**Kick-off: small robot arm for the catalogue**

We are adding a six-axis articulated arm with an air gripper. Small machine shops, test labs and technical colleges want it for loading machines and moving light parts. Plan for 800 a year.

**Work**
- Reach is 854 mm from the waist axis to the wrist centre.
- Payload, gripper included, is 7 kg with the flange facing down and 6 kg otherwise. Its centre lies up to 80 mm ahead of the flange and 50 mm off the flange axis. Quick moves load the flange with up to 210 N.
- Every joint reaches at least 250°/s in short moves. Mean speed over a cycle is about a quarter of top speed.
- It returns to a point within 0.05 mm.
- The waist turns at least 150° each way. With the gripper on, the wrist bends at least 90° each way.

**Fit**
- It stands on the customer's floor stand, on four M10 bolts in a 160 mm square. The fixed base is at most 250 mm wide.
- The tool face follows ISO 9409-1-31.5-4-M5.
- Our existing controller cabinet supplies 200 V servo outputs and 24 V through one cable at the back.
- Users need ten 24 V lines at the forearm, 1 A in all, with switched air for the gripper and one direct air line, both at 0.39 MPa. Nothing may hang outside between foot and forearm.
- Two people must be able to lift it: 50 kg at most with the gripper.
- It works indoors in dry rooms, to IP40.

**Safety**
- The load must not sink when power fails.
- If control fails, the first three joints must be stopped mechanically just past their range, against full drive torque.

This is a middle-priced product: cost matters, but not ahead of accuracy. We have our own machining, sheet-metal and assembly shops. Foundries, forges, moulders, extruders, printing bureaus, platers, heat treaters and the usual component suppliers are all within reach.

## Design

## What the load asks of each joint

Gravity is worst with the arm stretched level. I estimate 18 kg of arm beyond the shoulder, centred 430 mm out, which is 76 N m. The payload adds 7 × 9.81 × 0.83 = 57 N m. At the wrist, the load centre is √(160² + 50²) = 168 mm from the bend axis, because the flange stands 80 mm from it. With 210 N the worst pose points the load's centre outward: it is then 0.95 m from the shoulder and 0.58 m from the elbow.

| Joint | Holding, N m | With 210 N at the load, N m | Drive gives, rated / peak |
|---|---|---|---|
| J1 waist | 0 | 215 | 99 / 281 |
| J2 shoulder | 133 | 275 | 153 / 395 |
| J3 elbow | 58 | about 145 | 82 / 178 |
| J4 roll | 10 | 36 | 34 / 74 |
| J5 bend | 10 | 36 | 16 / 37 |
| J6 turn | 3 | 11 | 7 / 23 |

J5 has the least peak torque to spare. Accelerating the links themselves comes on top.

## An arm with everything inside

The links follow from the reach: 75 + 365 + √(90² + 405²) = 855 mm.

| Choice | Taken | Alternative, and why it loses |
|---|---|---|
| Gearing | strain wave | Planetary: 3 arcminutes of play is 0.7 mm at 830 mm |
| Upper arm | one-sided | Fork: a second cheek must stand outside the shoulder drum, whose cap already ends 108 mm from the middle plane |
| Leads | through hollow joints | Coil round the gear: a 23 mm bundle adds 46 mm to the joint's diameter |
| Wrist motors | in the forearm | In the wrist: motor and brake are 83 mm long, the fork's gap is 68 mm |
| Links | cast aluminium | Iron: J2 has 20 N m to spare, which 5.6 kg more at the elbow uses up |

The one-sided arm pays with twist. Its section lies about 130 mm beside the forearm, and the load can swing 168 mm to the other side, so 210 N square to the joint axes gives up to 63 N m. The same force sideways, with the forearm square to the upper arm, gives about twice as much. A closed box section suits that.

## Four hollow drives, two belted ones

J1 to J4 share one construction: a frameless motor on a hollow shaft, driving a hat-type gear whose crossed roller bearing carries the next link. Motor torque less seal drag, times ratio, times 0.75 efficiency, gives the rating. For J2 that is (3.2 − 0.06) × 81 × 0.75 = 191 N m, so the gear's 153 N m governs.

J1 uses 50:1. At 80:1, 375°/s would need 5,060 rpm from a motor made for 4,500. J1's bearing allows 580 N m of tilt; J2's peak torque and the load on its 75 mm offset put in about 420.

In each rotor the rear bearing locates. The front one slides against a wave washer, so the shaft can grow with heat.

J5 and J6 have 100 W motors with 30:24 belts. A 1:1 belt into J5's 100:1 gear would need 6,830 rpm at 410°/s; these pulleys bring it down to 5,470, within the motor's 6,000. J6 continues through a mitre pair. The gear teeth are cut for 0.16 mm of play at 10 mm radius, or 0.9°, which the following 50:1 gear reduces to 0.02°. Bending J5 also turns J6, and the controller takes this out.

The J5 gear locates the wrist in one cheek. The bearing in the other cheek floats, so the two don't fight.

## Holding, stopping and finding zero

J2 to J6 have power-off brakes. J2's gives 4.5 × 81 = 365 N m against 133. J1 turns about a vertical axis, so it needs none.

J1's turret lug meets an M8 screw, at peak torque with 281 / 0.118 = 2.4 kN; about 27 would shear it. At J2 and J3 a steel block under the gear's bolts runs in a groove of the upper arm, and urethane buffers meet a lug there. Peak torque presses J2's buffer with 395 / 0.065 = 6.1 kN on 14 × 14 mm, or 31 MPa. J3's sees 35 MPa. The blocks' bolts and dowels bear about 45 and 20 kN.

A 5 mm gauge pin sets the zeros of J1 to J3, metal on metal.

## Pieces at 800 a year

| Pieces | Material | Process | What it asks of the shape |
|---|---|---|---|
| Base, turret, upper arm, elbow housing, forearm, wrist | A356 | sand cast, milled, painted | draft, core openings, 3 mm stock on faces |
| Covers and caps | ABS | injection moulded | 2 to 2.5 mm walls |
| Motor housings, end plates, waist flange, trunnion, cheek cap, tool discs, adapter | 6061-T6 | turned, drilled | related seats in one chucking |
| Cable tubes | 6061-T6 | drawn tube, faced | plain ends |
| Rotor and cross shafts | 42CrMo4 | turned, ground | steps that rise to one collar |
| Tool flange | C45 | turned, blackened | pilot and face together |
| Fingers | C45 | milled, blackened | flat bar |
| Stop blocks | C45 | laser cut, drilled | constant thickness |
| Retainers, tail, motor, bottom and connector plates, battery hatch | S235 | laser cut, zinc plated | flat |
| Side hatches | 5052-H32 | laser cut, painted | flat |
| Oval plates | 304 | laser cut | flat |
| Finger pads | NBR | compression moulded | simple draft |
| Battery board | FR4 | etched, parts placed | flat |

Sand cores make the closed, hollow links. Die casting would need undercut cores and expensive tools for 800 sets. Gears, motors, encoders, brakes, bearings, seals, belts, valves and gripper are bought.

## Leads that twist

The bundle is 23 mm thick at J1 and 17 mm at J4, in tubes of 28 and 20 mm bore. The tubes keep it off the spinning shafts. It is gripped once in each link. J4 is the hardest case: 190° over 0.53 m is 358° a metre, on cable graded for 540. If only the straight run at J2 twists, it is 118° over 0.23 m, or 513. That needs a life test.

A 4 mm air tube feeds three valves in the forearm, and a 6 mm tube runs straight through. User lines and air come out on the forearm's top.

## Building and opening it

1. Build each large drive on the bench. Press the gear on with the shaft's tail on an anvil, so no bearing takes the force.
2. Bolt the J1 drive into the base, fit the turret and plug the holes under its bolts, then fit J2 drive and upper arm.
3. Add the elbow housing with J3 and J4, then the forearm and valves.
4. Hang the wrist in the fork; fit its motors and belts.
5. Draw in the harness, clamp it with each joint at mid-range, set zeros, plug the gauge pin's holes and close the covers.

Leads plug into keyed sockets behind each large drive. The encoder battery is reached through a hatch in the base, with the arm bolted down.

## Check against the brief

| Target | Verdict |
|---|---|
| Reach 854 mm | met, 855 by geometry |
| 7 / 6 kg, 210 N | weight met, J2 holding 133 of 153 N m; 210 N alone is within every peak torque, but J5 at 36 of 37 N m has 1 left for accelerating the wrist: work this out, and fit a stronger gear if it needs more |
| 250°/s in short moves | slowest joint runs 300; overload torque, for J2's motor 275 / (81 × 0.75) + 0.06 = 4.6 N m, to be checked on the motors' curves and tested |
| 0.05 mm | to be tested |
| Waist 150° | met, 170° each way as drawn; J1's new stop may take 20° of it at most |
| Bend 90° with gripper | met by the gripper drawn, 102° up and 107° down, limited by the cell's program, but not shown for its hoses, laid for 41° to 102° down only; their run must be worked out with the stronger one |
| Base 250 mm wide | met, 217 over the zero plug |
| M10 square, ISO flange | met: 12 mm holes 160 mm apart; four M5 on 31.5 mm |
| Controller, user lines, air | met but for the user lines: with 68 of 72 main poles used, they have their own socket and need a second cable; ask the cabinet's designers, or fit a larger main socket |
| Gripper for light parts | not met: the one drawn holds about 0.04 kg |
| Nothing outside from foot to forearm | met: leads and air run through the joints |
| 50 kg | met, 38.4 specified; adding up the links gives about 41, which leaves 9 for the stronger gripper and new stops, so weigh the first |
| IP40 | to be tested: the probe is 1 mm, and the joint seams of 1 to 2.5 mm would let it through to eight holes of 11 mm under J1 and one of 5 mm each at J2 and J3; rubber plugs 0.4 mm wider than these holes leave no gap, and J5's floating bearing has shields |
| No sinking | met at J2 to J4 (J3 2.5 × 81 = 203 N m against 58, J4 0.6 × 81 = 49 against 10); the wrist motors' brakes must hold 0.13 N m, to be tested |
| Mechanical stops | not met: they hold against drive torque, but not against a blow at full speed |
| 800 a year, middle price | processes suit the volume; not costed, which must be done before release |

Weak spots:
- The buffers don't absorb a full-speed blow. Stops and gear must be inspected and renewed after one. A runaway J1, turning at 4,500 / 51 rpm with its axis 75 mm behind the shoulder, brings at least ½ × (18 × 0.505² + 7 × 0.905²) × 9.24² = 441 J from arm and load alone, so J1 to J3 need metal buffers that crush, on stops worked out for the blow; this takes some degrees of range. The model below doesn't yet have these stops, nor the stronger gripper asked for here, and it can't be released without them.
- Continuous power falls short at top speed. J2 gives (750 / 424 − 0.06) × 81 × 0.75 = 104 N m there, against 133 to hold the stretched load. J3 gives 42 against 58. Top speed is for short moves; at a quarter of it, the cycle's mean, both give their rated torque.
- The gripper is weak. Half of its 191 N piston force on a 6 mm lever gives 0.6 N m a jaw (its rating is 1.8), or 5.5 N at the pads. At 150 N a kilogram, by the sum below, that holds 0.04 kg at 3 g; a heavier part needs a stronger gripper. The arm must come with one, giving about 150 N at each pad per kilogram of the heaviest part to be moved: 2 × 29.4 / (2 × 0.2), for oily steel on rubber with twofold safety. Gripper and part together must keep to the payload and have their centre within 80 mm of the flange and 50 mm of its axis. The new one must also keep its grip when the air fails, which the one drawn doesn't.
- The gripper's outside hoses can't follow J6 through its full two turns, so the cell's program must limit J6.
- Seals and brake coils warm the elbow by an estimated 14 K, before motor and gear losses; the full rise is still to be worked out.

design.py (build123d, millimetres) builds the pieces and their assembly, and ends with product, the parts list, where each made piece names the folder of its shop programs. Its other words: bodies: what moves as one, the first standing still; joins: how the copies of a body hold; joints: a tree, each at 0 in the pose drawn; couples: gears, screws, belts and cables; cables: drawn only; order: each copy with the way it comes from, and how far; show: about six seconds of the product at work; stands: false if it is held, hung or bolted down; mounted: what a wall, door or bench holds; yearly: how many are made in a year; spec: the ratings, loads, sizes and flows of such a product; turn: leaves its place by turning; drives: what moves each axis; tools: tool points with their payload. Part 1 of 4:

FILE: design.py
"""Six-axis arm of 854 mm reach and 7 kg payload, with an air gripper."""

import math
from collections import defaultdict, namedtuple
from dataclasses import dataclass, replace
from functools import cache

from build123d import *


# ---- Axes. Each link is drawn with the upper arm upright and the forearm level, pointing to -x.
SHOULDER_AHEAD, SHOULDER_UP, ARM, ELBOW_UP, FOREARM, HAND = 75, 335, 365, 90, 405, 80
ROLL_SEAM = 218
LEAN, RISE = 43, 12

# ---- Shop sizes
DRAFT = math.tan(math.radians(1.5))
STOCK = 3  # on the machined faces of castings
LEAD_IN, EDGE_BREAK = 0.5, 0.3
SLIP, EASY, TIGHT, BOND = 0.04, 0.1, 0.02, 0.06  # on the diameter: pilots, dowelled pilots in castings, press fits, bonded seats
PITCH = {3: 0.5, 4: 0.7, 5: 0.8, 6: 1, 8: 1.25, 10: 1, 16: 1.5, 18: 1}
CLEAR = {3: 3.4, 4: 4.5, 5: 5.5, 6: 6.6}
HEAD = {3: 5.5, 4: 7, 5: 8.5, 6: 10, 8: 13}
PILOT = 3  # depth of the recess that centres a link on its gear
DOWEL_FLOAT = 0.2  # each way along the radius, in a slot beside a close pilot

# Machined features. Their face is a plane that looks out of the metal.
Holes = namedtuple("Holes", "face spots d depth kind through", defaults=("drill", False))  # kind: drill, tap, ream, sink
Seat = namedtuple("Seat", "face d rise fit cored", defaults=(False, 0))  # round, from its floor up; cored: the opening already there
Pocket = namedtuple("Pocket", "face outline rise")
DowelSlots = namedtuple("DowelSlots", "face spots d depth")  # right through, along the radius
Facing = namedtuple("Facing", "face length width rise")
Mouth = namedtuple("Mouth", "face d edge")  # a chamfer on a bore that was cut from the other side
Countersinks = namedtuple("Countersinks", "face spots d")  # they break the edges of holes that a hand meets
BackSinks = namedtuple("BackSinks", "face spots d depth")  # the same on the far mouths, cut through the holes

X, Y, Z = Vector(1, 0, 0), Vector(0, 1, 0), Vector(0, 0, 1)


def face(x, y, z, out):
    return Plane((x, y, z), Y if abs(out.X) > 0.9 else X, out)


def circle_of(count, d, first=0):
    return [(d / 2 * math.cos(a), d / 2 * math.sin(a)) for a in (math.radians(first + 360 * k / count) for k in range(count))]


def toward(spot):
    return Rot(0, 0, math.degrees(math.atan2(spot[1], spot[0])))


def grid(dx, dy, x=0, y=0):
    return [(x + i * dx / 2, y + j * dy / 2) for i, j in ((-1, -1), (1, -1), (1, 1), (-1, 1))]


def rounded(x0, x1, y0, y1, r):
    with BuildSketch() as outline:
        with Locations(((x0 + x1) / 2, (y0 + y1) / 2)):
            RectangleRounded(x1 - x0, y1 - y0, r)
    return outline.face()


def centred(wide, high, r):
    return rounded(-wide / 2, wide / 2, -high / 2, high / 2, r)


def dowel_slot(d, spots):
    """The pilot centres the piece; the dowel bears on this slot's flanks, and only clocks it."""
    with BuildSketch() as outline:
        with Locations([Pos(*spot) * toward(spot) for spot in spots]):
            SlotCenterToCenter(2 * DOWEL_FLOAT, d + SLIP)
    return outline.face()


# ---- Drives of J1 to J4: z runs along the axis to the output, from the seat in the fixed link
@dataclass(frozen=True)
class Motor:
    """Diameters of a hollow-shaft servomotor that is built into its joint."""
    case: float
    stator: float
    rotor: float
    journal: float
    bearing: float
    nose: float
    nose_seal: float
    bore: float
    tube: float
    tube_bore: float
    brake: float
    brake_circle: float
    encoder: float
    lead_hole: float
    waves: int
    bearing_name: str

    hub = property(lambda m: m.journal - 2)
    code = property(lambda m: m.journal - 4)
    middle = property(lambda m: m.journal + 3)
    pilot = property(lambda m: m.bearing - 4)  # centres brake and encoder on the rear bearing, within 0.05
    case_circle = property(lambda m: (m.case + m.stator) / 2)
    brake_screws = property(lambda m: circle_of(3, m.brake_circle))
    tail_screws = property(lambda m: circle_of(3, m.brake_circle, 60))
    retainer_screws = property(lambda m: circle_of(3, m.bearing + 9, 90))
    lead_way = property(lambda m: circle_of(1, m.brake_circle - 2, SOCKETS["motor"].angle))

    def socket(self, of):
        return Rot(0, 0, SOCKETS[of].angle) * Pos(self.brake_circle / 2, 0, 0)


@dataclass(frozen=True)
class Drive:
    """A hat-type strain wave gear with its crossed roller bearing, on a motor."""
    size: int
    ratio: int
    motor: Motor
    watts: int
    stack: float
    outer: float
    ring_circle: float
    race: float
    spline: float
    spline_circle: float
    cup: float
    flange: float
    ring_high: float
    spline_high: float
    wall: float
    ring_screw: int
    screw: int
    ring_screws: int
    spline_screws: int
    dowel: int
    clock: float  # of the motor in its link
    brake: float  # N m
    variant: str = ""

    name = property(lambda d: f"{d.size}{d.variant}")
    ring_top = property(lambda d: d.flange + BRIM + d.ring_high)
    spline_foot = property(lambda d: d.ring_top + 2)
    output = property(lambda d: d.spline_foot + d.spline_high)
    case_end = property(lambda d: STATOR_FRONT - d.stack - STATOR_BACK)
    plate_end = property(lambda d: d.case_end - END_PLATE)
    brake_end = property(lambda d: d.plate_end - BRAKE_LONG * bool(d.brake))
    tail = property(lambda d: d.brake_end - ENCODER_LONG)
    back = property(lambda d: d.brake_end - TAIL_SPACER - TAIL_PLATE)
    ring_spots = property(lambda d: circle_of(d.ring_screws, d.ring_circle, 180 / d.ring_screws))
    spline_spots = property(lambda d: circle_of(d.spline_screws, d.spline_circle, SPLINE_CLOCK[d.size]))
    dowel_in = property(lambda d: d.dowel + 2)
    dowel_spot = property(lambda d: [(d.ring_circle / 2, 0)])
    stop_circle = property(lambda d: (d.spline + d.outer) / 2 + 4)
    stop_groove = property(lambda d: (d.outer - d.spline) / 2)
    stop_wide = property(lambda d: d.stop_groove - 2 * STOP_ROOM)
    stop_top = property(lambda d: d.ring_top + STOP_THICK[d.size])
    lug_top = property(lambda d: d.ring_top + d.ring_screw + STOP_ROOM)  # it passes over the heads of the gear's bolts


BRIM, SPIGOT, BEARING_WIDE, SEAL_WIDE, STATOR_FRONT, END_PLATE, BRAKE_LONG, ENCODER_LONG = 3, 2, 7, 5, -10, 8, 16, 10
STATOR_BACK = 10  # leaves 3.35 of air between the potted winding and the retainer's screws
SHAFT_FLAT, CODE_FLAT, ENCODER_FLANGE, HUB_SEAL_WIDE, TUBE_LIP, TUBE_OUT, MAGNET_SHORT = 0.8, 0.4, 3, 4, 1, 5, 4
SEAL_LIP, LIP_GRIP = 0.5, 0.2  # the shaft seals' thin lips have no spring, and press with 0.04 N a mm at most
WAVE_GAP, WAVE_STRIP, WAVE_SQUEEZE = 2, 0.5, 0.7  # preload of the rotor bearings: 120 N in the large motors, 100 N in the small one
SNAP_THICK, SNAP_WIDE, SNAP_DEEP = 1.5, 2.3, 0.4
BRAKE_PLAY = 0.15  # all round the hub's splines; it lets a braked joint move by 0.01 degrees
TAIL_SPACER, TAIL_PLATE, BUSH_WALL = 12, 3, 2
CORD, GROOVE_WIDE, GROOVE_DEEP = 1.5, 2.1, 1.15  # O-rings on both faces of a gear
# The leads plug in behind the tail plate: degrees round the axis, the socket's two widths, and how far it stands out
Socket = namedtuple("Socket", "angle deep wide out")
SOCKETS = {"motor": Socket(150, 11, 11, 10), "brake": Socket(90, 6, 8, 6), "encoder": Socket(210, 7, 11, 6)}
SPLINE_CLOCK = {20: 22.5, 25: 0, 32: 11.25}
LARGE = Motor(case=92, stator=80, rotor=52, journal=40, bearing=52, nose=35, nose_seal=42, bore=32, tube=30, tube_bore=28,
              brake=80, brake_circle=70, encoder=58, lead_hole=7.5, waves=5, bearing_name="6808")
SMALL = Motor(case=74, stator=62, rotor=42, journal=30, bearing=42, nose=26, nose_seal=34, bore=23.5, tube=22, tube_bore=20,
              brake=62, brake_circle=56, encoder=44, lead_hole=6, waves=4, bearing_name="6806")
SIZE_32 = Drive(32, 80, LARGE, 750, stack=54, outer=142, ring_circle=132, race=114, spline=110, spline_circle=100, cup=82, flange=10, ring_high=22,
                spline_high=15, wall=14, ring_screw=5, screw=5, ring_screws=12, spline_screws=16, dowel=5, clock=-65, brake=4.5)
SIZE_25 = Drive(25, 80, LARGE, 400, stack=36, outer=110, ring_circle=102, race=88, spline=86, spline_circle=77, cup=63, flange=8, ring_high=18,
                spline_high=12, wall=12, ring_screw=4, screw=4, ring_screws=12, spline_screws=16, dowel=5, clock=110, brake=2.5)
SIZE_20 = Drive(20, 80, SMALL, 200, stack=32, outer=92, ring_circle=84, race=73, spline=70, spline_circle=62, cup=51, flange=4, ring_high=14,
                spline_high=9, wall=8, ring_screw=4, screw=3, ring_screws=8, spline_screws=8, dowel=4, clock=210, brake=0.6)
# No M3 tap reaches the J4 seat, so this gear is ordered with 8 x M4 in place of 12 x M3
SIZE_32W = replace(SIZE_32, ratio=50, wall=12, clock=SIZE_32.clock + 90, brake=0, variant="W")  # the waist: its bearing allows 580 N m of tilt, J2 gives 420 at most
DRIVE_SEAT = 58  # of J2 and J3, from the middle plane
HUB_WALL = 10
DOWEL = 6
# End stops of J2 and J3: a steel block runs in a groove of the upper arm, and its urethane buffers meet the lug between the groove's ends 1 degree past the range.
# Peak torque presses a buffer with 31 MPa (J2) or 35 (J3). Bolts and dowel bear about 45 and 20 kN, six times that torque, and the lugs more
STOP_THICK, STOP_ROOM, LUG, LUG_PAD, OVERRUN = {32: 20, 25: 15}, 1, {32: 12, 25: 14}, 42, 1
# Zeros of J1 to J3: with the arm straight ahead, upper arm upright and forearm level, a relieved gauge pin passes from one link into the next
ZERO_PIN = 5
SHOULDER_RANGE, ELBOW_RANGE = (-100, 135), (-119 - 90, 166 - 90)  # forward from upright, down from level


def drive_seat(drive, seat):
    """What the fixed link has for a drive: pilot bore, bolt circle and dowel hole."""
    return [Seat(seat.offset(-drive.wall - 1), drive.motor.case, drive.wall + 1, True, drive.motor.case - 2 * STOCK),
            Holes(seat, drive.ring_spots, drive.ring_screw, min(drive.wall, 12), "tap", drive.wall <= 12),
            Holes(seat, drive.dowel_spot, drive.dowel, drive.dowel_in, "ream")]


def o_ring_groove(plane, bore):
    return Pocket(plane.offset(-GROOVE_DEEP), Face(Wire.make_circle(bore / 2 + GROOVE_WIDE), [Wire.make_circle(bore / 2)]), GROOVE_DEEP)


def drive_hub(drive, output):
    """What the moving link has: pilot recess, O-ring groove, seats of shaft seal and cable tube, and bolt circle."""
    hub, m = Plane(output.origin, output.x_dir, -output.z_dir), drive.motor
    return [Seat(hub, drive.spline, PILOT, True), o_ring_groove(hub, drive.cup + 2),
            Seat(hub.offset(-HUB_SEAL_WIDE), m.nose_seal, HUB_SEAL_WIDE, True),
            Seat(hub.offset(TUBE_LIP - HUB_WALL), m.tube + BOND, HUB_WALL - TUBE_LIP - HUB_SEAL_WIDE, True),
            Seat(hub.offset(-HUB_WALL - 1), m.tube_bore, TUBE_LIP + 1),
            Holes(hub, [(x, -y) for x, y in drive.spline_spots], CLEAR[drive.screw], HUB_WALL, through=True)]


def stop_groove(drive, output, span, way):
    """The stop block's way through the range. The metal that is left between its ends, toward x, is the lug."""
    floor = output.offset(drive.stop_top + STOP_ROOM - drive.output).location * Rot(180, 0, 180 + way * sum(span) / 2)
    (x, y), = circle_of(1, drive.stop_circle, math.degrees((LUG[drive.size] + drive.stop_groove) / drive.stop_circle))
    with BuildSketch() as outline:
        SlotArc(Edge.make_three_point_arc((x, y), (-drive.stop_circle / 2, 0), (x, -y)), drive.stop_groove)
    return Pocket(Plane(floor), outline.face(), drive.stop_top + STOP_ROOM - drive.lug_top)


# ---- Base
FOOT, FOOT_HIGH, FOOT_PAD, FOOT_HOLES, FOOT_HOLE, WASHER_ROOM = 200, 22, 18, 160, 12, 11
BODY_R, SKIRT_R, SEAM, FLARE, BASE_WALL = 100, 108, 203, (150, 192), 8
BOX_BACK, BOX_HALF, BOX_HIGH = 142, 56, 126
STOP_R = 118
DECK = 153  # seat of the J1 drive
FLOOR_OPEN, FLOOR_D, FLOOR_UP, SHEET = 168, 190, 7, 2
WAIST_D, WAIST_PILOT, WAIST_THICK = 172, 130, 9
WAIST_BOLTS, WAIST_PIN = circle_of(8, 156, 22.5), circle_of(1, 156)
DRIVER_HOLE = 11  # in the deck under each of these bolts; its plug just passes the floor's opening
FLOOR_SCREWS = circle_of(6, 180, 30)
PANEL = face(BOX_BACK, 0, 63, X)
PANEL_SIZE, PANEL_WINDOW = (108, 116), (84, 92)
PANEL_SCREWS = grid(97, 104) + [(-48.5, 0), (48.5, 0)]
MAIN_SOCKET, USER_SOCKET, AIR_INLETS, EARTH = (0, 20), (20, -29), [(-10, -31), (-29, -31)], (-33, -12)
MAIN_SCREWS, USER_SCREWS = grid(40, 40, *MAIN_SOCKET), grid(24, 24, *USER_SOCKET)
MAIN_HOLE, USER_HOLE, AIR_THREAD, PANEL_THICK = 40, 22, 6, 3
MAIN_POLES, USER_POLES = ((24, 31), (22, 22), (16, 15), (10, 8)), ((12, 13), (7, 6))  # how many on each circle
AIR_BORE, BARB_LONG, INLET_LONG = {4: 2.5, 6: 4}, 7, 10  # polyurethane tubes 4 x 2.5 and 6 x 4
# The battery and junction board stands on spacers behind the window, with cell and plugs facing the hatch
BOARD, BOARD_THICK, STANDOFF, BOARD_SINK = (76, 110), 2, 25, 3.5
BOARD_SCREWS = grid(40, 100)
HATCH = face(0, 89, 82, Y)  # a plain lid that comes off with the robot bolted down
HATCH_SIZE, HATCH_WINDOW, HATCH_SCREWS, HATCH_WALL = (88, 112), (80, 88), grid(70, 100), 8.5
BOARD_PLUGS = [(20, y) for y in (-33, -22, -11, 0, 11, 22)]
BOARD_HEADER, BOARD_CELL, PLUG_HIGH = (17, 34), (-25, 0), 8
CELL_HOLES = [(BOARD_CELL[0] + s * 6, s * 23.2) for s in (-1, 1)]  # of an AA holder
# The harness is gripped once in every link. Packed tight, it is this thick at J1, at J2 and J3, and at J4
BUNDLES, LINER, BAND, CLAMP_WIDE, CLAMP_SIDE, POST_HIGH = (23, 21, 17), 1.7, 0.8, 9, 19, 12
CLAMP_POST = (32, -CLAMP_SIDE)
J1_SEAT = face(0, 0, DECK, Z)
WAIST_ZERO = face(0, SKIRT_R, SEAM - 5, Y)  # the zero pin goes in here, into a notch in the waist flange's rim
BASE_CUTS = [
    Facing(face(22, 0, 0, -Z), 250, 204, STOCK + 2),
    Pocket(face(0, 0, 3, -Z), rounded(-45, 45, -112, 112, 10), 3),
    Seat(face(0, 0, FLOOR_UP, -Z), FLOOR_D + 1, FLOOR_UP, cored=FLOOR_OPEN),
    Holes(face(0, 0, FLOOR_UP, -Z), FLOOR_SCREWS, 4, 8, "tap"),
    Holes(face(0, 0, 0, -Z), grid(FOOT_HOLES, FOOT_HOLES), FOOT_HOLE, FOOT_HIGH, through=True),
    BackSinks(face(0, 0, 0, -Z), grid(FOOT_HOLES, FOOT_HOLES), FOOT_HOLE, FOOT_PAD),
    Holes(face(0, 0, 0, -Z), [(-60, 90), (-60, -90)], 6, 8, "ream"),  # locating pins
    Facing(face(10, 0, SEAM, Z), 240, 220, STOCK + 2),
    Holes(face(0, 0, SEAM, Z), [(STOP_R, 0)], 8, 14, "tap"),
    Seat(J1_SEAT, SIZE_32W.outer + 12, STOCK + 1, cored=LARGE.case - 2 * STOCK),
    *drive_seat(SIZE_32W, J1_SEAT),
    Holes(J1_SEAT, WAIST_BOLTS, DRIVER_HOLE, SIZE_32W.wall, through=True),  # a driver reaches the turret's bolts here; then they are plugged
    Facing(PANEL, 116, 136, STOCK + 2),
    Holes(PANEL, PANEL_SCREWS, 4, 9, "tap"),
    Pocket(HATCH, centred(122, HATCH_SIZE[1] + 2, 9.5), 12),
    Holes(HATCH, HATCH_SCREWS, 4, HATCH_WALL, "tap", True),
    Holes(HATCH, BOARD_SCREWS, CLEAR[3], HATCH_WALL, through=True), Holes(HATCH, BOARD_SCREWS, HEAD[3] + 0.5, BOARD_SINK, "sink"),
    Holes(WAIST_ZERO, [(0, 0)], ZERO_PIN, BASE_WALL + 1, "ream", True),
    *[Pocket(face(sx * (FOOT_HOLES / 2 + 7), sy * (FOOT_HOLES / 2 - WASHER_ROOM), FOOT_PAD + 6, Y * sy), centred(45, 12, 4.5), 32)
      for sx in (-1, 1) for sy in (-1, 1)],  # flats for ISO 7089 M10 washers
]

# ---- Turret
TURRET_FOOT, SKIRT_TOP, TURRET_WALL = SEAM + 1, 244, 7
DRUM_R, DRUM_END, DRUM_CAP, DRUM_BLEND, ARM_SWING = 75, 90, 18, 8, 168
HUMP = [(246, -100, 103, 92), (258, -101, 98, 74), (272, -100, 81, 60), (296, -96, 54, 50), (336, -90, 17, 45), (384, -84, -23, 38)]  # z, front, back, half width
OVAL, OVAL_SCREWS, OVAL_THICK, OVAL_PORT = (50, 26), [(-15, 0), (15, 0)], 1.5, 16
OVAL_TURN = 8
TURRET_OVAL = Plane(Rot(0, 0, OVAL_TURN) * face(0, -104.5, 228, -Y).location)
J2_SEAT = face(-SHOULDER_AHEAD, -DRIVE_SEAT, SHOULDER_UP, -Y)
DRUM_FACE = face(-SHOULDER_AHEAD, DRUM_END, SHOULDER_UP, Y)
DRUM_SCREWS, DRUM_EARTH = circle_of(4, 122, 45), circle_of(1, 122, 180)
TURRET_CUTS = [
    Facing(face(-8, 0, TURRET_FOOT, -Z), 240, 220, STOCK + 2),
    Seat(face(0, 0, TURRET_FOOT + 13, -Z), WAIST_PILOT, 13, True, WAIST_PILOT - 2 * STOCK),
    Holes(face(0, 0, TURRET_FOOT, -Z), WAIST_BOLTS, 6, 12, "tap", True),
    Holes(face(0, 0, TURRET_FOOT, -Z), WAIST_PIN, DOWEL, 12, "ream", True),
    Seat(J2_SEAT, ARM_SWING, 42, cored=LARGE.case - 2 * STOCK),
    *drive_seat(SIZE_32, J2_SEAT),
    Seat(DRUM_FACE, 152, STOCK + 1, cored=108),
    Holes(DRUM_FACE, DRUM_SCREWS + DRUM_EARTH, 4, 9, "tap"),
    Pocket(TURRET_OVAL, rounded(-25.5, 25.5, -13.5, 13.5, 13.4), 4),
    Holes(TURRET_OVAL, OVAL_SCREWS, 4, 10, "tap", True),
    Holes(TURRET_OVAL, [(0, 0)], OVAL_PORT, 10, through=True),
]

# ---- Upper arm. Its rows: inset from the outline, distance from the middle plane, fall toward the elbow.
ARM_R = (81, 64)
ARM_FRONT, ARM_BACK = [(-82, 100), (-79, 200), (-73, 290)], [(52, 318), (44, 275), (40, 205), (42, 140), (52, 85)]
ARM_SKIN = ([(16, 103, 0), (6, 107, 0), (0.3, 117, 0)], [(0.3, 117, 0), (0, 126, 0)], [(0, 126, 0), (0.6, 144, 10)],
            [(0.6, 144, 10), (5, 152, 11), (14, 162, 12)], [(14, 162, 12), (23, 164.6, 12), (36, 166, 12)])
ARM_ROOM = ([(20, 109, 0), (7, 118, 0)], [(7, 118, 0), (7, 142, 10)], [(7, 142, 10), (20, 156, 9)])
ARM_HUBS = ([(60, 78.5, 78.5), (80, 79, 82), (100, 79.5, 89), (120, 80, 100)],  # distance, radius, reach along the arm
            [(68, 61.6, 61.6), (86, 62.1, 68), (103, 62.5, 90), (120, 63, 122)])
DISH = [(29, 160.5, 0), (15, 170, 0)]  # the shallow hollow over the shoulder
ARM_SEATS = (face(0, -153, 0, -Y), face(0, -144, ARM, -Y))
ARM_COVER_ARCS = (((0, -8), 94), ((0, 4), 69))  # centre and radius of the seam across the arm
ARM_COVER_SCREWS = ([(-49, 59), (25, 72), (11, -64)], [(9, 44), (-43, -40), (23, -53)])
ARM_WINDOWS = (56, 44)
ARM_BOSSES, ARM_BOSS_TOP = [(-63, 218), (28, 218)], 159
COVER_WALL, COVER_GAP = 2.5, 0.6
J2_OUTPUT = face(0, -DRIVE_SEAT - SIZE_32.output, 0, -Y)
J3_OUTPUT = face(0, -DRIVE_SEAT - SIZE_25.output, ARM, -Y)
ARM_JOINTS = ((SIZE_32, J2_OUTPUT), (SIZE_25, J3_OUTPUT))
ARM_STOPS = [stop_groove(SIZE_32, J2_OUTPUT, SHOULDER_RANGE, 1), stop_groove(SIZE_25, J3_OUTPUT, ELBOW_RANGE, -1)]
ARM_CLAMP = Plane((-CLAMP_SIDE, -147, 124), Z, Y)  # a boss for the harness clamp
ARM_HATCH = face(-19, -102.5, 128, Y)  # on the inner side, over the clamp; its lid is the same as the elbow's
SIDE_SIZE, SIDE_WINDOW, SIDE_SCREWS = (94, 56), (70, 46), grid(82, 26)
ARM_EARTH = face(-26, J2_OUTPUT.origin.Y - HUB_WALL, -8, -Y)
ARM_GEAR_ROOMS = [Seat(face(0, -DRIVE_SEAT - d.lug_top, output.origin.Z, Y), d.stop_circle + d.stop_groove, d.lug_top + DRIVE_SEAT - hub[0][0])
                  for (d, output), hub in zip(ARM_JOINTS, ARM_HUBS)]
ARM_SPLINE_ROOMS = [Seat(face(0, output.origin.Y + PILOT, output.origin.Z, Y), d.stop_circle - d.stop_groove + 1, d.output - PILOT - d.lug_top) for d, output in ARM_JOINTS]
ARM_CUTS = [
    *ARM_GEAR_ROOMS, *ARM_SPLINE_ROOMS, *drive_hub(SIZE_32, J2_OUTPUT), *drive_hub(SIZE_25, J3_OUTPUT), *ARM_STOPS,
    Pocket(ARM_HATCH, centred(*(size + 4 for size in SIDE_SIZE), 16), STOCK + 1), Holes(ARM_HATCH, SIDE_SCREWS, 4, 7, "tap", True),
    *[Seat(seat.shift_origin(seat.from_local_coords(centre)), 2 * r, 17) for seat, (centre, r) in zip(ARM_SEATS, ARM_COVER_ARCS)],
    *[Holes(seat, spots, 4, 9, "tap") for seat, spots in zip(ARM_SEATS, ARM_COVER_SCREWS)],
    *[cut for drive, output in ARM_JOINTS for cut in (
        Seat(output.offset(HUB_WALL), 64, STOCK), Mouth(output.offset(HUB_WALL), LARGE.tube_bore, 0.8),
        Holes(output.offset(HUB_WALL + STOCK), drive.spline_spots, HEAD[drive.screw] + 1, STOCK, "sink"))],
    *[Holes(seat, drive.dowel_spot, ZERO_PIN, stop.face.origin.Y - seat.origin.Y, "ream", True) for seat, (drive, _), stop in zip(ARM_SEATS, ARM_JOINTS, ARM_STOPS)],
    Holes(ARM_CLAMP.offset(STOCK), [(0, 0)], 14, STOCK, "sink"), Holes(ARM_CLAMP, [(0, 0)], 4, 8, "tap"),
    Holes(ARM_EARTH, [(0, 0)], 4, 6, "tap"),
    Holes(face(0, -ARM_BOSS_TOP, 0, -Y), ARM_BOSSES, 6, 9, "tap"),
]

# ---- Elbow housing. Rows: inset from the outline, distance from the middle plane.
WIDE, HIGH = 110, 105
ELBOW_FRONT, ELBOW_R, ELBOW_NEAR, ELBOW_FAR, ELBOW_CAP, ELBOW_WALL = ROLL_SEAM - 2.5, 63, 66.5, 66, 18, 5.5
ELBOW_BACK = [(-115, 142.5, 90), (-68, 139, 80), (-5, 112, 52), (32, 73, 33), (54, 22, 14)]  # x, z, and the way that the skin faces
ELBOW_SKIN = ([(0, 0), (0.7, 18), (2, 36)], [(2, 36), (7, 48), (19, 54)], [(19, 54), (34, WIDE / 2)])
WEB = [(-186, 47), (-130, 23), (-88, -3), (-40, -44)]
WEB_SKIN = ([(0, 0), (1, 26)], [(1, 26), (5, 37), (15, 42)])
J3_SEAT = face(0, -DRIVE_SEAT, 0, -Y)
J4_SEAT = face(-ROLL_SEAM - PILOT + SIZE_20.output, 0, ELBOW_UP, -X)
ELBOW_FACE = face(0, ELBOW_FAR, 0, Y)
ELBOW_SCREWS, ELBOW_EARTH, ELBOW_BOSS = circle_of(3, 104, 90), circle_of(1, 104, 150), 8
ELBOW_BLEND = [(69.5, 61.6, 61.6), (61, 61.8, 65), (55, 62, 74), (50, 62.1, 88)]  # the drum runs into the near side
ELBOW_OVAL, TOP_OVAL = Plane((-112, 0, 143), Y, Z), (60, 30)
BACK_SCREW = face(-46, -18, 131, Z)  # it shuts a thread for the user's hose guide
SIDE_HATCH = face(-84, WIDE / 2 + 0.5, ELBOW_UP, Y)  # J4's sockets, its tube's mouth and the slack loop lie behind it
ELBOW_CUTS = [
    Facing(face(-ELBOW_FRONT, 0, ELBOW_UP, -X), 114, 110, STOCK + 2),
    Seat(J4_SEAT, SIZE_20.outer + 2, ELBOW_FRONT + J4_SEAT.origin.X, cored=SMALL.case - 2 * STOCK),
    *drive_seat(SIZE_20, J4_SEAT),
    Seat(face(0, -ELBOW_NEAR, 0, -Y), 130, STOCK + 1, cored=104),
    Seat(J3_SEAT, SIZE_25.outer + 2, ELBOW_NEAR - DRIVE_SEAT, cored=LARGE.case - 2 * STOCK),
    *drive_seat(SIZE_25, J3_SEAT),
    Seat(BACK_SCREW, 9, 5), Holes(BACK_SCREW, [(0, 0)], 4, ELBOW_BOSS, "tap", True),
    Pocket(SIDE_HATCH, centred(*(size + 4 for size in SIDE_SIZE), 16), STOCK + 1),
    Holes(SIDE_HATCH, SIDE_SCREWS, 4, 8, "tap", True),
    Seat(ELBOW_FACE, 130, STOCK + 1, cored=88),
    Holes(ELBOW_FACE, ELBOW_SCREWS + ELBOW_EARTH, 4, 9, "tap"),
    Pocket(ELBOW_OVAL, rounded(-34, 34, -22, 22, 10), STOCK + 1),
    Holes(ELBOW_OVAL, OVAL_SCREWS, 4, 9, "tap", True),
    Holes(ELBOW_OVAL, [(0, 0)], OVAL_PORT, 9, through=True),
]

# ---- Forearm, about the wrist centre
FORE_BACK, FORE_R, FORE_SIDE, FORK = FOREARM - ROLL_SEAM, 48, 41, 34
FORE_SKIN = [(2.9, -46), (0.8, -24), (0, 0), (0.8, 24), (2.9, 46)]
THROAT = [(72, -54), (52, -20), (46, 0), (52, 20), (72, 54)]
FORE_ROOM, FORE_WINDOW = (33, 44), (57, 172, 27)  # half width and height; from, to and half height
FORE_COVER = ([(2.4, 0, 0), (4, 6, 0.4), (8, 11, 1)], [(8, 11, 1), (17, WIDE / 2 - FORE_SIDE, 4)])  # inset, height, short of the back
FORE_RAMP = (45, 7)  # the covers fall toward the roll seam: over this length, by this much
FORE_COVER_WALL = 2
FORE_COVER_SCREWS = [(-41, 0), (57, 43), (57, -43), (176, 44), (176, -44)]
CHEEK_BORE, CHEEK_FLANGE, CHEEK_FLAT, CHEEK_SEAT, CHEEK_THICK = 63, 76, 35.5, 39, 3  # the flat clears the cover's front boss
CHEEK_SCREWS, BEND_CASE_SCREWS = circle_of(6, 70, 30), circle_of(12, 70, 180)[1:]
BEND_MOTOR, TURN_MOTOR = 81, 124.5  # belt centres for 243 and 330 mm belts
SERVO, SERVO_LONG, SERVO_BRAKE, SERVO_PILOT, SMALL_SHAFT, SMALL_FLAT = 40, 66, 17, 30, 8, 0.5
SERVO_SCREWS = circle_of(4, 46, 45)
MOTOR_PLATE, MOTOR_PLATE_SCREWS, TENSION = (44, 73), grid(30, 63), 2
BELT_PITCH, BELT_WIDE, BELT_BACK, BELT_CORD, BELT_AT = 3, 6, 1.2, 0.38, 45.4  # HTD 3M
GEAR_TEETH, MOTOR_TEETH, PULLEY_AT, PULLEY_END, PULLEY_WEB, SHAFT_END = 24, 30, 43, 52.4, 1.7, 49
TOP_PAD, PAD_SIZE = face(0, 0, 51, Z), (80, 143, -27, 30, 7)
AIR_OUTLETS = [(x, y) for x in (112, 101, 123) for y in (-17, -6)]
DIRECT_AIR, HAND_SOCKET, MANIFOLD_SCREWS = (90, 13), (112, 18.5), [(89, -11.5), (135, -11.5)]
MANIFOLD, UNION_DOWN, UNION_HALF, NIPPLE_HEAD = (85, 139, -25, 2, 34, FORE_ROOM[1]), 6.5, 6, 3
SUPPLY_PORT, VALVE_SOCKET = face(MANIFOLD[1], -5, 38, X), face(MANIFOLD[1], -19, 38, X)
J4_OUTPUT = face(FORE_BACK - PILOT, 0, 0, -X)
FOREARM_CUTS = [
    *[cut for side, motor in ((1, BEND_MOTOR), (-1, TURN_MOTOR)) for cut in (
        Facing(face(70, side * FORE_SIDE, 0, Y * side), 246, 110, STOCK + 1),
        Seat(face(0, side * CHEEK_SEAT, 0, Y * side), CHEEK_FLANGE + 1, FORE_SIDE - CHEEK_SEAT),
        Seat(face(0, side * (FORK - 1), 0, Y * side), CHEEK_BORE, CHEEK_SEAT - FORK + 1, True),
        Pocket(face(J4_OUTPUT.origin.X - HUB_WALL, -side / 2, 0, Y * side), rounded(-20, 0, -37.5, 37.5, 5.5), FORE_SIDE + 1),
        Holes(face(0, side * CHEEK_SEAT, 0, Y * side), BEND_CASE_SCREWS if side > 0 else CHEEK_SCREWS, 3, CHEEK_SEAT - FORK, "tap", True),
        Holes(face(0, side * FORE_SIDE, 0, Y * side), FORE_COVER_SCREWS[:1], 3, FORE_SIDE - FORK, "tap", True),
        Holes(face(0, side * FORE_SIDE, 0, Y * side), FORE_COVER_SCREWS[1:], 3, 7, "tap"),
        Holes(face(motor, side * FORE_SIDE, 0, Y * side), MOTOR_PLATE_SCREWS, 3, 8, "tap", True))],
    Facing(face(FORE_BACK, 0, 0, X), 92, 110, STOCK + 2),
    *drive_hub(SIZE_20, J4_OUTPUT),
    Holes(face(42, 0, 0, -X), SIZE_20.spline_spots, 10, 24.5, "sink"),  # plugged holes by which a straight driver reaches the J4 bolts
    Pocket(TOP_PAD, rounded(*PAD_SIZE), 3),
    Pocket(TOP_PAD.offset(-8), rounded(94, 130, -23, 0, 4.5), 8),  # the fittings screw straight into the manifold
    Holes(TOP_PAD, [DIRECT_AIR], 10.5, 7, through=True),
    Holes(TOP_PAD, [HAND_SOCKET], 16, 7, "tap", True),
    Holes(TOP_PAD, MANIFOLD_SCREWS, CLEAR[3], 7, through=True),
]

# ---- Wrist, about its centre, with the flange toward -z
BARREL_R, BARREL_HALF, NOSE_D, NOSE_END = 43, 33, 65, 55
BEND_OUTPUT, BEND_HUB, BEND_PILOT, WRIST_ROOM, WRIST_FLOOR = 17, 48, 24, 42, 12
BEND_SCREWS = circle_of(12, 34, -30)[:9]
TRUNNION_SEAT, TRUNNION_D, TRUNNION_THICK = 25, 55, 4
TRUNNION_SCREWS = circle_of(4, 48.5, 45)
CROSS_BEARING, CROSS_WIDE, CROSS_COLLAR, CROSS_SHORT = 16, 5, 10.5, 0.5  # the cross shaft ends short of its pulley's web, so the screw clamps the stack
CROSS_GAP, CROSS_STRIP, CROSS_SQUEEZE = 1, 0.2, 0.5  # a wave washer preloads its two 688 bearings with 15 N
CROSS_SLEEVE = TRUNNION_SEAT + CROSS_WIDE, FORE_SIDE - CROSS_WIDE
TURN_BODY, TURN_BACK, TURN_FRONT, TURN_OUTPUT, TURN_NECK = 48, 37, 73, 68, 23
TURN_SCREWS = circle_of(6, 56.5, 0)
MITRE_TEETH, MITRE_MODULE, MITRE_FACE, MITRE_BACK, MITRE_HUB = 20, 1, 4, 19, 16
# ISO 9409-1-31.5-4-M5
FLANGE_D, FLANGE_RECESS, FLANGE_RECESS_DEEP, FLANGE_DOWEL = 40, 20, 6, 5
FLANGE_BOLTS, FLANGE_PIN = circle_of(4, 31.5, 45), circle_of(1, 31.5)
FLANGE_SCREWS, FLANGE_PIN_OUT = circle_of(4, 30)[1:], 5  # into the gear's output
WRIST_CUTS = [
    Facing(face(0, BARREL_HALF, 0, Y), 90, 90, STOCK + 1),
    Seat(face(0, BEND_OUTPUT + 1.5, 0, Y), CHEEK_BORE + 2, BARREL_HALF - BEND_OUTPUT - 1.5),
    Seat(face(0, BEND_OUTPUT, 0, Y), BEND_HUB + 1, 1.5),
    Facing(face(0, -BARREL_HALF, 0, -Y), 90, 90, STOCK + 1),
    Seat(face(0, -TRUNNION_SEAT, 0, -Y), TRUNNION_D, BARREL_HALF - TRUNNION_SEAT, True),
    Seat(face(0, WRIST_FLOOR, 0, -Y), WRIST_ROOM, TRUNNION_SEAT + WRIST_FLOOR),
    Seat(face(0, BEND_OUTPUT + 1, 0, -Y), BEND_PILOT, BEND_OUTPUT + 1 - WRIST_FLOOR, True),
    Holes(face(0, -TRUNNION_SEAT, 0, -Y), TRUNNION_SCREWS, 3, 7, "tap"),
    Holes(face(0, BEND_OUTPUT, 0, Y), [(x, -y) for x, y in BEND_SCREWS], CLEAR[4], BEND_OUTPUT - WRIST_FLOOR, through=True),
    Facing(face(0, 0, -NOSE_END, -Z), 70, 70, STOCK + 1),
    Seat(face(0, 0, 1 - TURN_BACK, -Z), TURN_BODY, NOSE_END - TURN_BACK + 1, True),
    Seat(face(0, 0, -15, -Z), TURN_NECK, TURN_BACK - 16),
    Holes(face(0, 0, -NOSE_END, -Z), TURN_SCREWS, 3, 8, "tap"),
]

# ---- Tool: z runs from the flange's face to the finger tips
DISC_D, DISC_THICK, DISC_PILOT, DISC_TOP, ADAPTER = 148, 18, 60, 1, (-6, 4)
DISC_SEAM, DISC_FOOT, DISC_WEB = DISC_TOP + DISC_THICK, DISC_TOP + 2 * DISC_THICK, 10
DISC_BOLTS, DISC_HOLES, DISC_SPARES = circle_of(6, 92, 30), circle_of(4, 120, 45), circle_of(8, 126, 22.5)
DISC_HOLE, DISC_SINK = 13, 11
DISC_PIN = [(46, 0)]
GRIPPER, GRIPPER_SCREWS = (41, 52, 83), grid(26, 30)
GRIPPER_PORTS = [(10, 48), (-10, 68)]
ELBOW_FITTING, PORT_DROOP = (8, 13), (52, 8)  # the swivel fittings' height and length, and how far each points down
JAW_PIVOT, JAW_WIDE, JAW_THICK, JAW_LONG, JAW_SWING = (9, 108), 12, 8, 44, 30  # from the axis and from the flange
FINGER_ROOT, FINGER_LONG, FINGER_WIDE, FINGER_THICK, FINGER_PAD = 21, 94, (25, 19), 8, (22, 13)
GRIP, GRIP_VEE = (18, 21, 6), (14, 4)  # rubber face with a vee of 120 degrees across it
FINGER_SCREWS = [(0, 6), (0, 17)]


# ---- Features that many pieces share
def rod(plane, d, z0, z1, spot=(0, 0), d1=None):
    """A cylinder or cone along a plane's normal."""
    foot = Plane(plane.from_local_coords((*spot, z0)), plane.x_dir, plane.z_dir)
    return Solid.make_cone(d / 2, d1 / 2, z1 - z0, foot) if d1 is not None else Solid.make_cylinder(d / 2, z1 - z0, foot)


def block(x0, x1, y0, y1, z0, z1):
    return Solid.make_box(x1 - x0, y1 - y0, z1 - z0, Plane((x0, y0, z0)))


def prism(plane, outline, z0, z1):
    return Solid.extrude(plane.offset(z0) * outline, plane.z_dir * (z1 - z0))


def spun(plane, *runs):
    """A body of revolution about a plane's normal. Each run is a corner (r, z), or a list of them on a smooth curve."""
    edges, last = [], None
    for run in (*runs, runs[0]):
        points = [Vector(r, 0, z) for r, z in (run if isinstance(run, list) else [run])]
        if last is not None and (last - points[0]).length > 1e-6:
            edges.append(Edge.make_line(last, points[0]))
        if len(points) > 1:
            edges.append(Edge.make_three_point_arc(*points) if len(points) == 3 else Edge.make_spline(points))
        last = points[-1]
    return plane * Solid.revolve(Face(Wire(edges)), 360, Axis.Z)


def skin(outline, *bands):
    """A body lofted through outline(*row): smooth within each band of rows, with a crease from band to band."""
    sides = [f for band in bands for f in Shell.make_loft([outline(*row) for row in band]).faces()]
    return Solid(Shell([Face(outline(*bands[0][0])), *sides, Face(outline(*bands[-1][-1]))])).fix()


def both_sides(bands):
    return [[(inset, -y) for inset, y in band[::-1]] for band in bands[::-1]] + list(bands)


def pad(x0, x1, z0, z1, half, r):
    """A rounded block across the middle plane, with draft to both sides."""
    def outline(inset, y):
        return Plane.XZ.offset(y) * rounded(x0 + inset, x1 - inset, z0 + inset, z1 - inset, r).outer_wire()
    side = half * DRAFT
    return skin(outline, *both_sides([[(0, 0), (side, half - 3)], [(side, half - 3), (side + 1, half - 0.8), (side + 3, half)]]))


def drilled_depth(holes):
    """How deep the drill's full diameter goes."""
    if holes.through:
        return holes.depth + (3.5 * PITCH[holes.d] if holes.kind == "tap" else 1.5 if holes.kind == "ream" else 0.5)
    return holes.depth + {"tap": 2 * PITCH.get(holes.d, 0), "ream": 0.6}.get(holes.kind, 0)


def drill_size(holes):
    return {"tap": holes.d - PITCH.get(holes.d, 0), "ream": holes.d - 0.2}.get(holes.kind, holes.d)


def machine(cuts):
    """Takes seats, pockets, facings and holes out of the piece that is being built."""
    for cut in cuts:
        if isinstance(cut, Holes):
            r, core, deep = cut.d / 2, drill_size(cut) / 2, drilled_depth(cut)
            full = cut.depth + (2 * PITCH[cut.d] if cut.through and cut.kind == "tap" else 0)
            step = [(r, -full), (core, -full)] if core < r else []
            point = 0 if cut.kind == "sink" else core * math.tan(math.radians(20))
            hole = spun(Plane.XY, (0, 0.2), (r, 0.2), *step, (core, -deep), (0, -deep - point))
            tools = [cut.face.location * Pos(*spot) * hole for spot in cut.spots]
        elif isinstance(cut, Seat) and cut.fit:
            r = cut.d / 2
            tools = [spun(cut.face, (0, 0), (r, 0), (r, cut.rise - LEAD_IN), (r + LEAD_IN, cut.rise), (0, cut.rise))]
        elif isinstance(cut, Mouth):
            tools = [rod(cut.face, cut.d - 1, -cut.edge - 0.5, 0, d1=cut.d + 2 * cut.edge)]
        elif isinstance(cut, DowelSlots):
            tools = [prism(cut.face, dowel_slot(cut.d, cut.spots), -cut.depth, 0)]
        elif isinstance(cut, Countersinks):
            tools = [rod(cut.face, cut.d - 1, -EDGE_BREAK - 0.5, 0, spot, cut.d + 2 * EDGE_BREAK) for spot in cut.spots]
        elif isinstance(cut, BackSinks):
            tools = [rod(cut.face.offset(-cut.depth), cut.d + 2 * EDGE_BREAK + 1, -0.5, EDGE_BREAK + 0.5, spot, cut.d - 1) for spot in cut.spots]
        elif isinstance(cut, Seat):
            tools = [rod(cut.face, cut.d, 0, cut.rise)]
        else:
            tools = [prism(cut.face, cut.outline if isinstance(cut, Pocket) else Face.make_rect(cut.length, cut.width), 0, cut.rise)]
        add(tools, mode=Mode.SUBTRACT)


def casting(body, room, cuts):
    with BuildPart() as piece:
        add(body)
        add(room, mode=Mode.SUBTRACT)
        machine(cuts)
    return piece.part


# ---- Castings: each has its body as cast, the room that its core leaves, and its machined features
@cache
def base_body():
    with BuildPart() as body:
        with BuildSketch(Plane.XY.offset(-10)) as plan:
            h, side = FOOT / 2 + 0.5, FOOT / 2 - 1.5
            Polygon((h, 0), (side, h), (-side, h), (-h, 0), (-side, -h), (side, -h), align=None)
            fillet([v for v in plan.vertices() if abs(v.Y) > 1], 12)
        extrude(amount=40)
        with BuildSketch(Plane.YZ):
            Polygon((0, FOOT_HIGH), (-102, FOOT_HIGH - 2), (-102, -2.5), (0, -4.5), (102, -2.5), (102, FOOT_HIGH - 2), align=None)
        extrude(amount=FOOT, both=True, mode=Mode.INTERSECT)
        add(spun(Plane.XY, (0, 2), (BODY_R, 2), [(BODY_R, FLARE[0]), (BODY_R + 2, sum(FLARE) / 2), (SKIRT_R, FLARE[1])],
                 (SKIRT_R, SEAM + 8), (0, SEAM + 8)))
        extrude(HATCH.offset(STOCK + 10) * centred(100, HATCH_SIZE[1] - 3, 5), amount=10, dir=-Y, taper=3, mode=Mode.SUBTRACT)
        add(pad(60, BOX_BACK + STOCK + 1.5, -4, BOX_HIGH, BOX_HALF, 5))
        add(pad(92, STOP_R + 11, SEAM - 25, SEAM + 8, 13, 6))
        with BuildSketch(Plane.YZ):
            Polygon((0, SEAM + 4.6), (110, SEAM + 2.4), (110, SEAM + 20), (-110, SEAM + 20), (-110, SEAM + 2.4), align=None)
        extrude(amount=FOOT, both=True, mode=Mode.SUBTRACT)
    return body.part


@cache
def base_room():
    r, bore, under = BODY_R - BASE_WALL, LARGE.case / 2 - STOCK, DECK - SIZE_32W.wall
    with BuildPart() as room:
        add(spun(Plane.XY, (0, -6), (FLOOR_OPEN / 2, -6), (FLOOR_OPEN / 2, 26), (r, 36), (r, under - 4), (r - 6, under + 2), (76, under + 2), (73, under),
                 (bore, under), (bore, DECK + STOCK), (73, DECK + STOCK), (76, DECK - 1), (r - 5, DECK - 1), (r, DECK + 4),
                 (SKIRT_R - BASE_WALL - 1, FLARE[1]), (SKIRT_R - BASE_WALL - 1, SEAM + 6), (0, SEAM + 6)))
        w, h = PANEL_WINDOW
        add(prism(HATCH, centred(100, 130, 2), -HATCH_WALL, 10), mode=Mode.SUBTRACT)
        add(prism(HATCH, centred(*HATCH_WINDOW, 4), -HATCH_WALL - 1, 6))
        add(prism(PANEL, centred(w, h, 8), -20, 6))
        add(prism(PANEL, rounded(-w / 2 - 5, w / 2 + 5, -h / 2 - 2, h / 2 + 8, 10), -80, -13))
    return room.part


def make_base():
    return casting(base_body(), base_room(), BASE_CUTS)


def hump_outline(z, front, back, half, full=2.5):
    full = 2 if z < SKIRT_TOP + 5 else full
    power = lambda v: math.copysign(abs(v) ** (2 / full), v)
    points = [Vector((front + back) / 2 + (back - front) / 2 * power(round(c, 9)), half * power(round(s, 9)), z) for c, s in circle_of(16, 2, 180)]
    return Wire([Edge.make_spline(points, periodic=True, parameters=list(range(17)))])


@cache
def turret_body():
    drum = face(-SHOULDER_AHEAD, 0, SHOULDER_UP, Y)
    with BuildPart() as body:
        add(skin(hump_outline, HUMP))
        add(spun(drum, (0, -DRIVE_SEAT - STOCK), (DRUM_R - 1.2, -DRIVE_SEAT - STOCK), (DRUM_R, 0), (DRUM_R - 3, DRUM_END + STOCK), (0, DRUM_END + STOCK)))
        fillet(body.edges(Select.NEW), DRUM_BLEND)
        add(spun(Plane.XY, (0, SEAM - 8), (SKIRT_R, SEAM - 8), [(SKIRT_R, SKIRT_TOP), (105.4, 251.5), (99, 256)], [(99, 256), (55, 266), (0, 270)]))
        lug = lambda inset, y: Plane.XZ.offset(y) * Wire.make_polygon([(-100, SEAM - 8), (inset - 126, SEAM - 8), (inset - 125, 217 - inset / 2), (-100, 248 - inset)])
        add(skin(lug, *both_sides([[(0, 0), (1, 6), (4, 9)]])))
        with BuildSketch(Plane.YZ):
            Polygon((0, TURRET_FOOT - 4.6), (-110, TURRET_FOOT - 2.4), (-110, SEAM - 20), (110, SEAM - 20), (110, TURRET_FOOT - 2.4), align=None)
        extrude(amount=FOOT, both=True, mode=Mode.SUBTRACT)
    return body.part


@cache
def turret_room():
    drum, w, bore = face(-SHOULDER_AHEAD, 0, SHOULDER_UP, Y), TURRET_WALL, WAIST_PILOT / 2 - STOCK
    with BuildPart() as room:
        add(spun(Plane.XY, (0, SEAM - 6), (bore, SEAM - 6), (bore, TURRET_FOOT + 12), (SKIRT_R - 12, TURRET_FOOT + 12), (SKIRT_R - w - 1, TURRET_FOOT + 16),
                 (SKIRT_R - w - 1, SKIRT_TOP - 1), [(95, 249), (55, 258), (0, 262)]))
        add(prism(TURRET_OVAL, rounded(-40, 40, -20, 30, 4), -9, 0), mode=Mode.SUBTRACT)
        add(skin(hump_outline, [(z - 4, front + w + 2, back - w - 1, half - w) for z, front, back, half in HUMP]))
        add(spun(drum, (0, SIZE_32.wall - DRIVE_SEAT), (DRUM_R - 15, SIZE_32.wall - DRIVE_SEAT), (DRUM_R - 15, -38), (DRUM_R - w, -30), (DRUM_R - w, 0),
                 (DRUM_R - w - 2, DRUM_END + STOCK + 1), (0, DRUM_END + STOCK + 1)))
        add(spun(J2_SEAT, (DRUM_R - 16, -10), (DRUM_R - 16, -18), (DRUM_R - 3, -18), (DRUM_R - 3, -10)), mode=Mode.SUBTRACT)
        add(rod(J2_SEAT, ARM_SWING + 10, -6, 47), mode=Mode.SUBTRACT)
        for screw in DRUM_SCREWS + DRUM_EARTH:
            add(prism(Plane(DRUM_FACE.location * toward(screw)), rounded(55, 80, -7, 7, 6.5), -16, 6), mode=Mode.SUBTRACT)
    return room.part


def make_turret():
    return casting(turret_body(), turret_room(), TURRET_CUTS)


def arm_outline(inset, out, fall):
    """Round about shoulder and elbow, and bowed forward between them."""
    at = lambda x, z: Vector(x, fall * z / ARM - out, z)
    rim = lambda end, a: at((ARM_R[end] - inset) * math.cos(math.radians(a)), end * ARM + (ARM_R[end] - inset) * math.sin(math.radians(a)))
    way = lambda a: (at(math.sin(math.radians(a)), -math.cos(math.radians(a))) - at(0, 0)).normalized()

    def flank(points, first, last):
        steps = [0]
        for a, b in zip(points, points[1:]):
            steps.append(steps[-1] + (b - a).length)
        return Edge.make_spline(points, [way(first), way(last)], parameters=steps, scale=False)

    return Wire([Edge.make_three_point_arc(rim(0, 24), rim(0, -90), rim(0, 181)),
                 flank([rim(0, 181), *(at(x + inset, z) for x, z in ARM_FRONT), rim(1, 171)], 181, 171),
                 Edge.make_three_point_arc(rim(1, 171), rim(1, 90), rim(1, -18)),
                 flank([rim(1, -18), *(at(x - inset, z) for x, z in ARM_BACK), rim(0, 24)], -18, 24)])

def flared(out, r, reach, narrow, skew):
    """The section of a barrel that flares toward +z into its link."""
    swell = lambda a: r + (reach - r) * math.sin(a) ** narrow
    points = [Vector(swell(a) * math.cos(a) + (swell(a) - r) * skew, -out, swell(a) * math.sin(a)) for a in (k * math.pi / 12 for k in range(13))]
    return Wire([Edge.make_three_point_arc(points[-1], (0, -out, -r), points[0]),
                 Edge.make_spline(points, [Z * r * math.pi / 12, Z * -r * math.pi / 12], parameters=list(range(13)), scale=False)])


@cache
def arm_skin(wall=0):
    bands = [[(inset + wall * 0.6, out - wall, fall) for inset, out, fall in band] for band in ARM_SKIN]
    with BuildPart() as body:
        add(skin(arm_outline, *bands))
        add(skin(arm_outline, [(inset - wall / 3, out - wall, fall) for inset, out, fall in DISH]), mode=Mode.SUBTRACT)
    return body.part


def cast_gear_room(gear, spline, stop):
    """As cast, with a pad left standing for the stop's lug."""
    lug = rod(Plane(spline.face.origin, stop.face.x_dir, Y), LUG_PAD + 2, 0, spline.rise + STOCK, (gear.d / 2 - STOCK, 0), LUG_PAD)
    return rod(spline.face, gear.d - 2 * STOCK - 3, STOCK, spline.rise + gear.rise + 1, d1=gear.d - 2 * STOCK + 1) - lug


@cache
def upper_arm_body():
    with BuildPart() as body:
        add(arm_skin())
        add(skin(lambda *row: flared(*row, 4, -0.25), ARM_HUBS[0]))
        add(Pos(0, 0, ARM) * Rot(0, 180, 0) * skin(lambda *row: flared(*row, 6, 0.45), ARM_HUBS[1]))
        add([rod(Plane.XZ, 17, 134, ARM_BOSS_TOP, spot, 15) for spot in ARM_BOSSES])
        extrude(ARM_HATCH.offset(-6) * centred(*(size + 2 for size in SIDE_SIZE), 15), amount=6 + STOCK, dir=Y, taper=5)
        add([cast_gear_room(*cuts) for cuts in zip(ARM_GEAR_ROOMS, ARM_SPLINE_ROOMS, ARM_STOPS)], mode=Mode.SUBTRACT)
    return body.part


def arm_window(end, z0, z1):
    seat = ARM_SEATS[end]
    return rod(seat, 2 * ARM_WINDOWS[end], z0, z1).cut(*[rod(seat, 12, z0, z1, spot) for spot in ARM_COVER_SCREWS[end]])


@cache
def upper_arm_room():
    with BuildPart() as room:
        add(skin(arm_outline, *ARM_ROOM))
        for end, (output, gear) in enumerate(zip((J2_OUTPUT, J3_OUTPUT), ARM_GEAR_ROOMS)):
            centre, r = ARM_COVER_ARCS[end]
            add(rod(output, gear.d + 10, -20, HUB_WALL + 2), mode=Mode.SUBTRACT)
            add(rod(ARM_SEATS[end], 2 * r + 14, -5, 20, centre), mode=Mode.SUBTRACT)
            add([rod(ARM_SEATS[end], 12, -13, 0, spot) for spot in ARM_COVER_SCREWS[end]], mode=Mode.SUBTRACT)
            add(arm_window(end, -8, 18))
        add(rod(ARM_CLAMP, 12, -10, 2, d1=10), mode=Mode.SUBTRACT)
        add(prism(ARM_HATCH, centred(*SIDE_WINDOW, 10), -8, STOCK + 1))
        add([rod(Plane.XZ, 16, 142, 170, spot) for spot in ARM_BOSSES], mode=Mode.SUBTRACT)
    return room.part


def make_upper_arm():
    return casting(upper_arm_body(), upper_arm_room(), ARM_CUTS)


def elbow_outline(inset, y, front=None):
    """Level on top and beneath, and curving down into the drum at the back."""
    front = front or -ELBOW_FRONT - STOCK - 1 + abs(y) * DRAFT
    back = [Vector(x - inset * math.cos(math.radians(a)), y, z - inset * math.sin(math.radians(a))) for x, z, a in ELBOW_BACK]
    low = ELBOW_UP - HIGH / 2 + inset
    corners = [back[-1], Vector(-20, y, 10), Vector(-20 - inset / 2, y, low), Vector(front, y, low), Vector(front, y, back[0].Z), back[0]]
    return Wire([Edge.make_spline(back, [X, Vector(0.24, 0, -0.97)], parameters=[0, 46, 110, 160, 212], scale=False),
                 *(Edge.make_line(a, b) for a, b in zip(corners, corners[1:]))])


def web_outline(inset, y):
    edge = [Vector(x + inset / 2, y, z + inset * 0.85) for x, z in WEB]
    corners = [edge[-1], Vector(-10, y, 70), Vector(edge[0].X, y, 70), edge[0]]
    return Wire([Edge.make_spline(edge), *(Edge.make_line(a, b) for a, b in zip(corners, corners[1:]))])


@cache
def elbow_housing_body():
    with BuildPart() as body:
        add(skin(elbow_outline, *both_sides(ELBOW_SKIN)))
        middle, far = (0, ELBOW_R, 89), [(-out, r + 0.2, reach + 0.2) for out, r, reach in ELBOW_BLEND[::-1]]
        add(Rot(0, -22, 0) * skin(lambda *row: flared(*row, 8, 0), ELBOW_BLEND, [ELBOW_BLEND[-1], middle], [middle, far[0]], far))
        add(skin(web_outline, *both_sides(WEB_SKIN)))
        x, _, z = ELBOW_OVAL.origin
        w, h = TOP_OVAL
        add(prism(ELBOW_OVAL, centred(w + 1, h + 1, h / 2), -12, 6) & pad(x - 30, x + 30, z - 30, z + STOCK, 40, 5))
        extrude(SIDE_HATCH.offset(-6) * centred(*(size + 2 for size in SIDE_SIZE), 15), amount=6 + STOCK, dir=Y, taper=5)
    return body.part


@cache
def elbow_housing_room():
    w, back = ELBOW_WALL, J4_SEAT.origin.X + SIZE_20.wall
    with BuildPart() as room:
        add(skin(lambda inset, y: elbow_outline(inset, y, back), *both_sides([[(w, 0), (w + 2, 34)], [(w + 2, 34), (w + 6, 44), (w + 15, 54 - w)]])))
        add(rod(face(0, 0, 0, Y), 2 * (ELBOW_R - w - 1), SIZE_25.wall - DRIVE_SEAT, ELBOW_FAR + STOCK + 1))
        add(skin(web_outline, *both_sides([[(w + 1, 0), (w + 2, 24)], [(w + 2, 24), (w + 12, 42 - w)]])) & block(-150, 0, -50, 50, -50, 66))
        add(rod(J3_SEAT, LARGE.case - 2 * STOCK, -SIZE_25.wall - 1, STOCK))
        add(rod(J3_SEAT, SIZE_25.outer - 4, STOCK, ELBOW_NEAR - DRIVE_SEAT + STOCK + 1))
        add(rod(J4_SEAT, SMALL.case - 2 * STOCK, -SIZE_20.wall - 1, STOCK))
        add(rod(J4_SEAT, SIZE_20.outer - STOCK, STOCK, 34))
        for screw in ELBOW_SCREWS + ELBOW_EARTH:
            add(prism(Plane(ELBOW_FACE.location * toward(screw)), rounded(46, 62, -6, 6, 5.5), -14, 6), mode=Mode.SUBTRACT)
        add(rod(BACK_SCREW, 14, -ELBOW_BOSS, 5), mode=Mode.SUBTRACT)
        add(prism(SIDE_HATCH, centred(*SIDE_WINDOW, 10), -12, STOCK + 1))
        (x, z), = circle_of(1, 80, SIZE_25.clock)
        add(spun(face(x, 0, z, Y), (0, 20), (28, 20), (28, 40), (14, 58), (0, 58)))  # eases the harness's way out of the drum
    return room.part


def make_elbow_housing():
    return casting(elbow_housing_body(), elbow_housing_room(), ELBOW_CUTS)


def fore_outline(inset, back):
    """Seen from the side: round about the wrist, and swelling to the full height at the back."""
    r, h = FORE_R - inset, HIGH / 2 - inset
    (x, z), = circle_of(1, 2 * r, 93)
    flank = lambda s: Edge.make_three_point_arc((x, s * z), (90, s * (h - 1)), (back, s * h))
    return Wire([Edge.make_three_point_arc((x, z), (-r, 0), (x, -z)), flank(-1), Edge.make_line((back, -h), (back, h)), flank(1)])


def throat(wall=0):
    """The gap of the fork, scooped above and below for the wrist's nose."""
    def outline(x, z):
        half = FORK + abs(z) * DRAFT + wall
        return Pos(0, 0, z) * rounded(-80, x + wall, -half, half, 3 + abs(z) * 0.42 + wall).outer_wire()
    return skin(outline, THROAT[:3], THROAT[2:])


@cache
def forearm_body():
    with BuildPart() as body:
        add(skin(lambda inset, y: Plane.XZ.offset(y) * fore_outline(inset, FORE_BACK + 6), FORE_SKIN))
        stock = lambda s, z: Wire.make_polygon([(x, y, z) for x, y in grid(300, 2 * (FORE_SIDE + s), FORE_BACK + s - 150)])
        add(skin(stock, [(2.2, -56), (3.5, 0)], [(3.5, 0), (2.2, 56)]), mode=Mode.INTERSECT)
        extrude(TOP_PAD.offset(-4) * rounded(*PAD_SIZE), amount=6.5, dir=Z, taper=10)  # stock on the pad
        add(throat(), mode=Mode.SUBTRACT)
    return body.part


def fore_window(y0, y1):
    x0, x1, h = FORE_WINDOW
    return prism(Plane.XZ, rounded(x0, x1, -h, h, 5), y0, y1)


@cache
def forearm_room():
    w, h = FORE_ROOM
    with BuildPart() as room:
        add(prism(Plane.YZ, rounded(-w, w, -h, h, 8), 48, FORE_WINDOW[1]))
        add(throat(5.5), mode=Mode.SUBTRACT)
        add(fore_window(-FORE_SIDE - 5, FORE_SIDE + 5))
    return room.part


def make_forearm():
    return casting(forearm_body(), forearm_room(), FOREARM_CUTS)


@cache
def wrist_body():
    end = BARREL_HALF + STOCK
    with BuildPart() as body:
        add(spun(Plane.XZ, (0, -end), (BARREL_R - 0.8, -end), (BARREL_R, 0), (BARREL_R - 0.8, end), (0, end)))
        add(spun(Plane.XY, (0, -24), (NOSE_D / 2, -24), (NOSE_D / 2, -NOSE_END - 2), (0, -NOSE_END - STOCK - 0.8)))
        add(rod(Plane.XZ, CHEEK_BORE - 3, -end, -BEND_OUTPUT - 4, d1=CHEEK_BORE - 6), mode=Mode.SUBTRACT)
    return body.part


@cache
def wrist_room():
    with BuildPart() as room:
        add(rod(Plane.XZ, WRIST_ROOM - 4, 2 - WRIST_FLOOR, BARREL_HALF))
        add(rod(Plane.XZ, TRUNNION_D - 2 * STOCK, TRUNNION_SEAT + 2, BARREL_HALF + 2 * STOCK))
        add(rod(Plane.XY, TURN_NECK - 4, -NOSE_END, 0))
        add(rod(Plane.XY, TURN_BODY - 2 * STOCK, -NOSE_END - 2 * STOCK, -TURN_BACK - 1))
    return room.part


def make_wrist():
    return casting(wrist_body(), wrist_room(), WRIST_CUTS)


# ---- Moulded covers: each lies with its rim on z = 0
Cover = namedtuple("Cover", "outside room")
COVER_FLOOR = 2.5  # under a screw's head
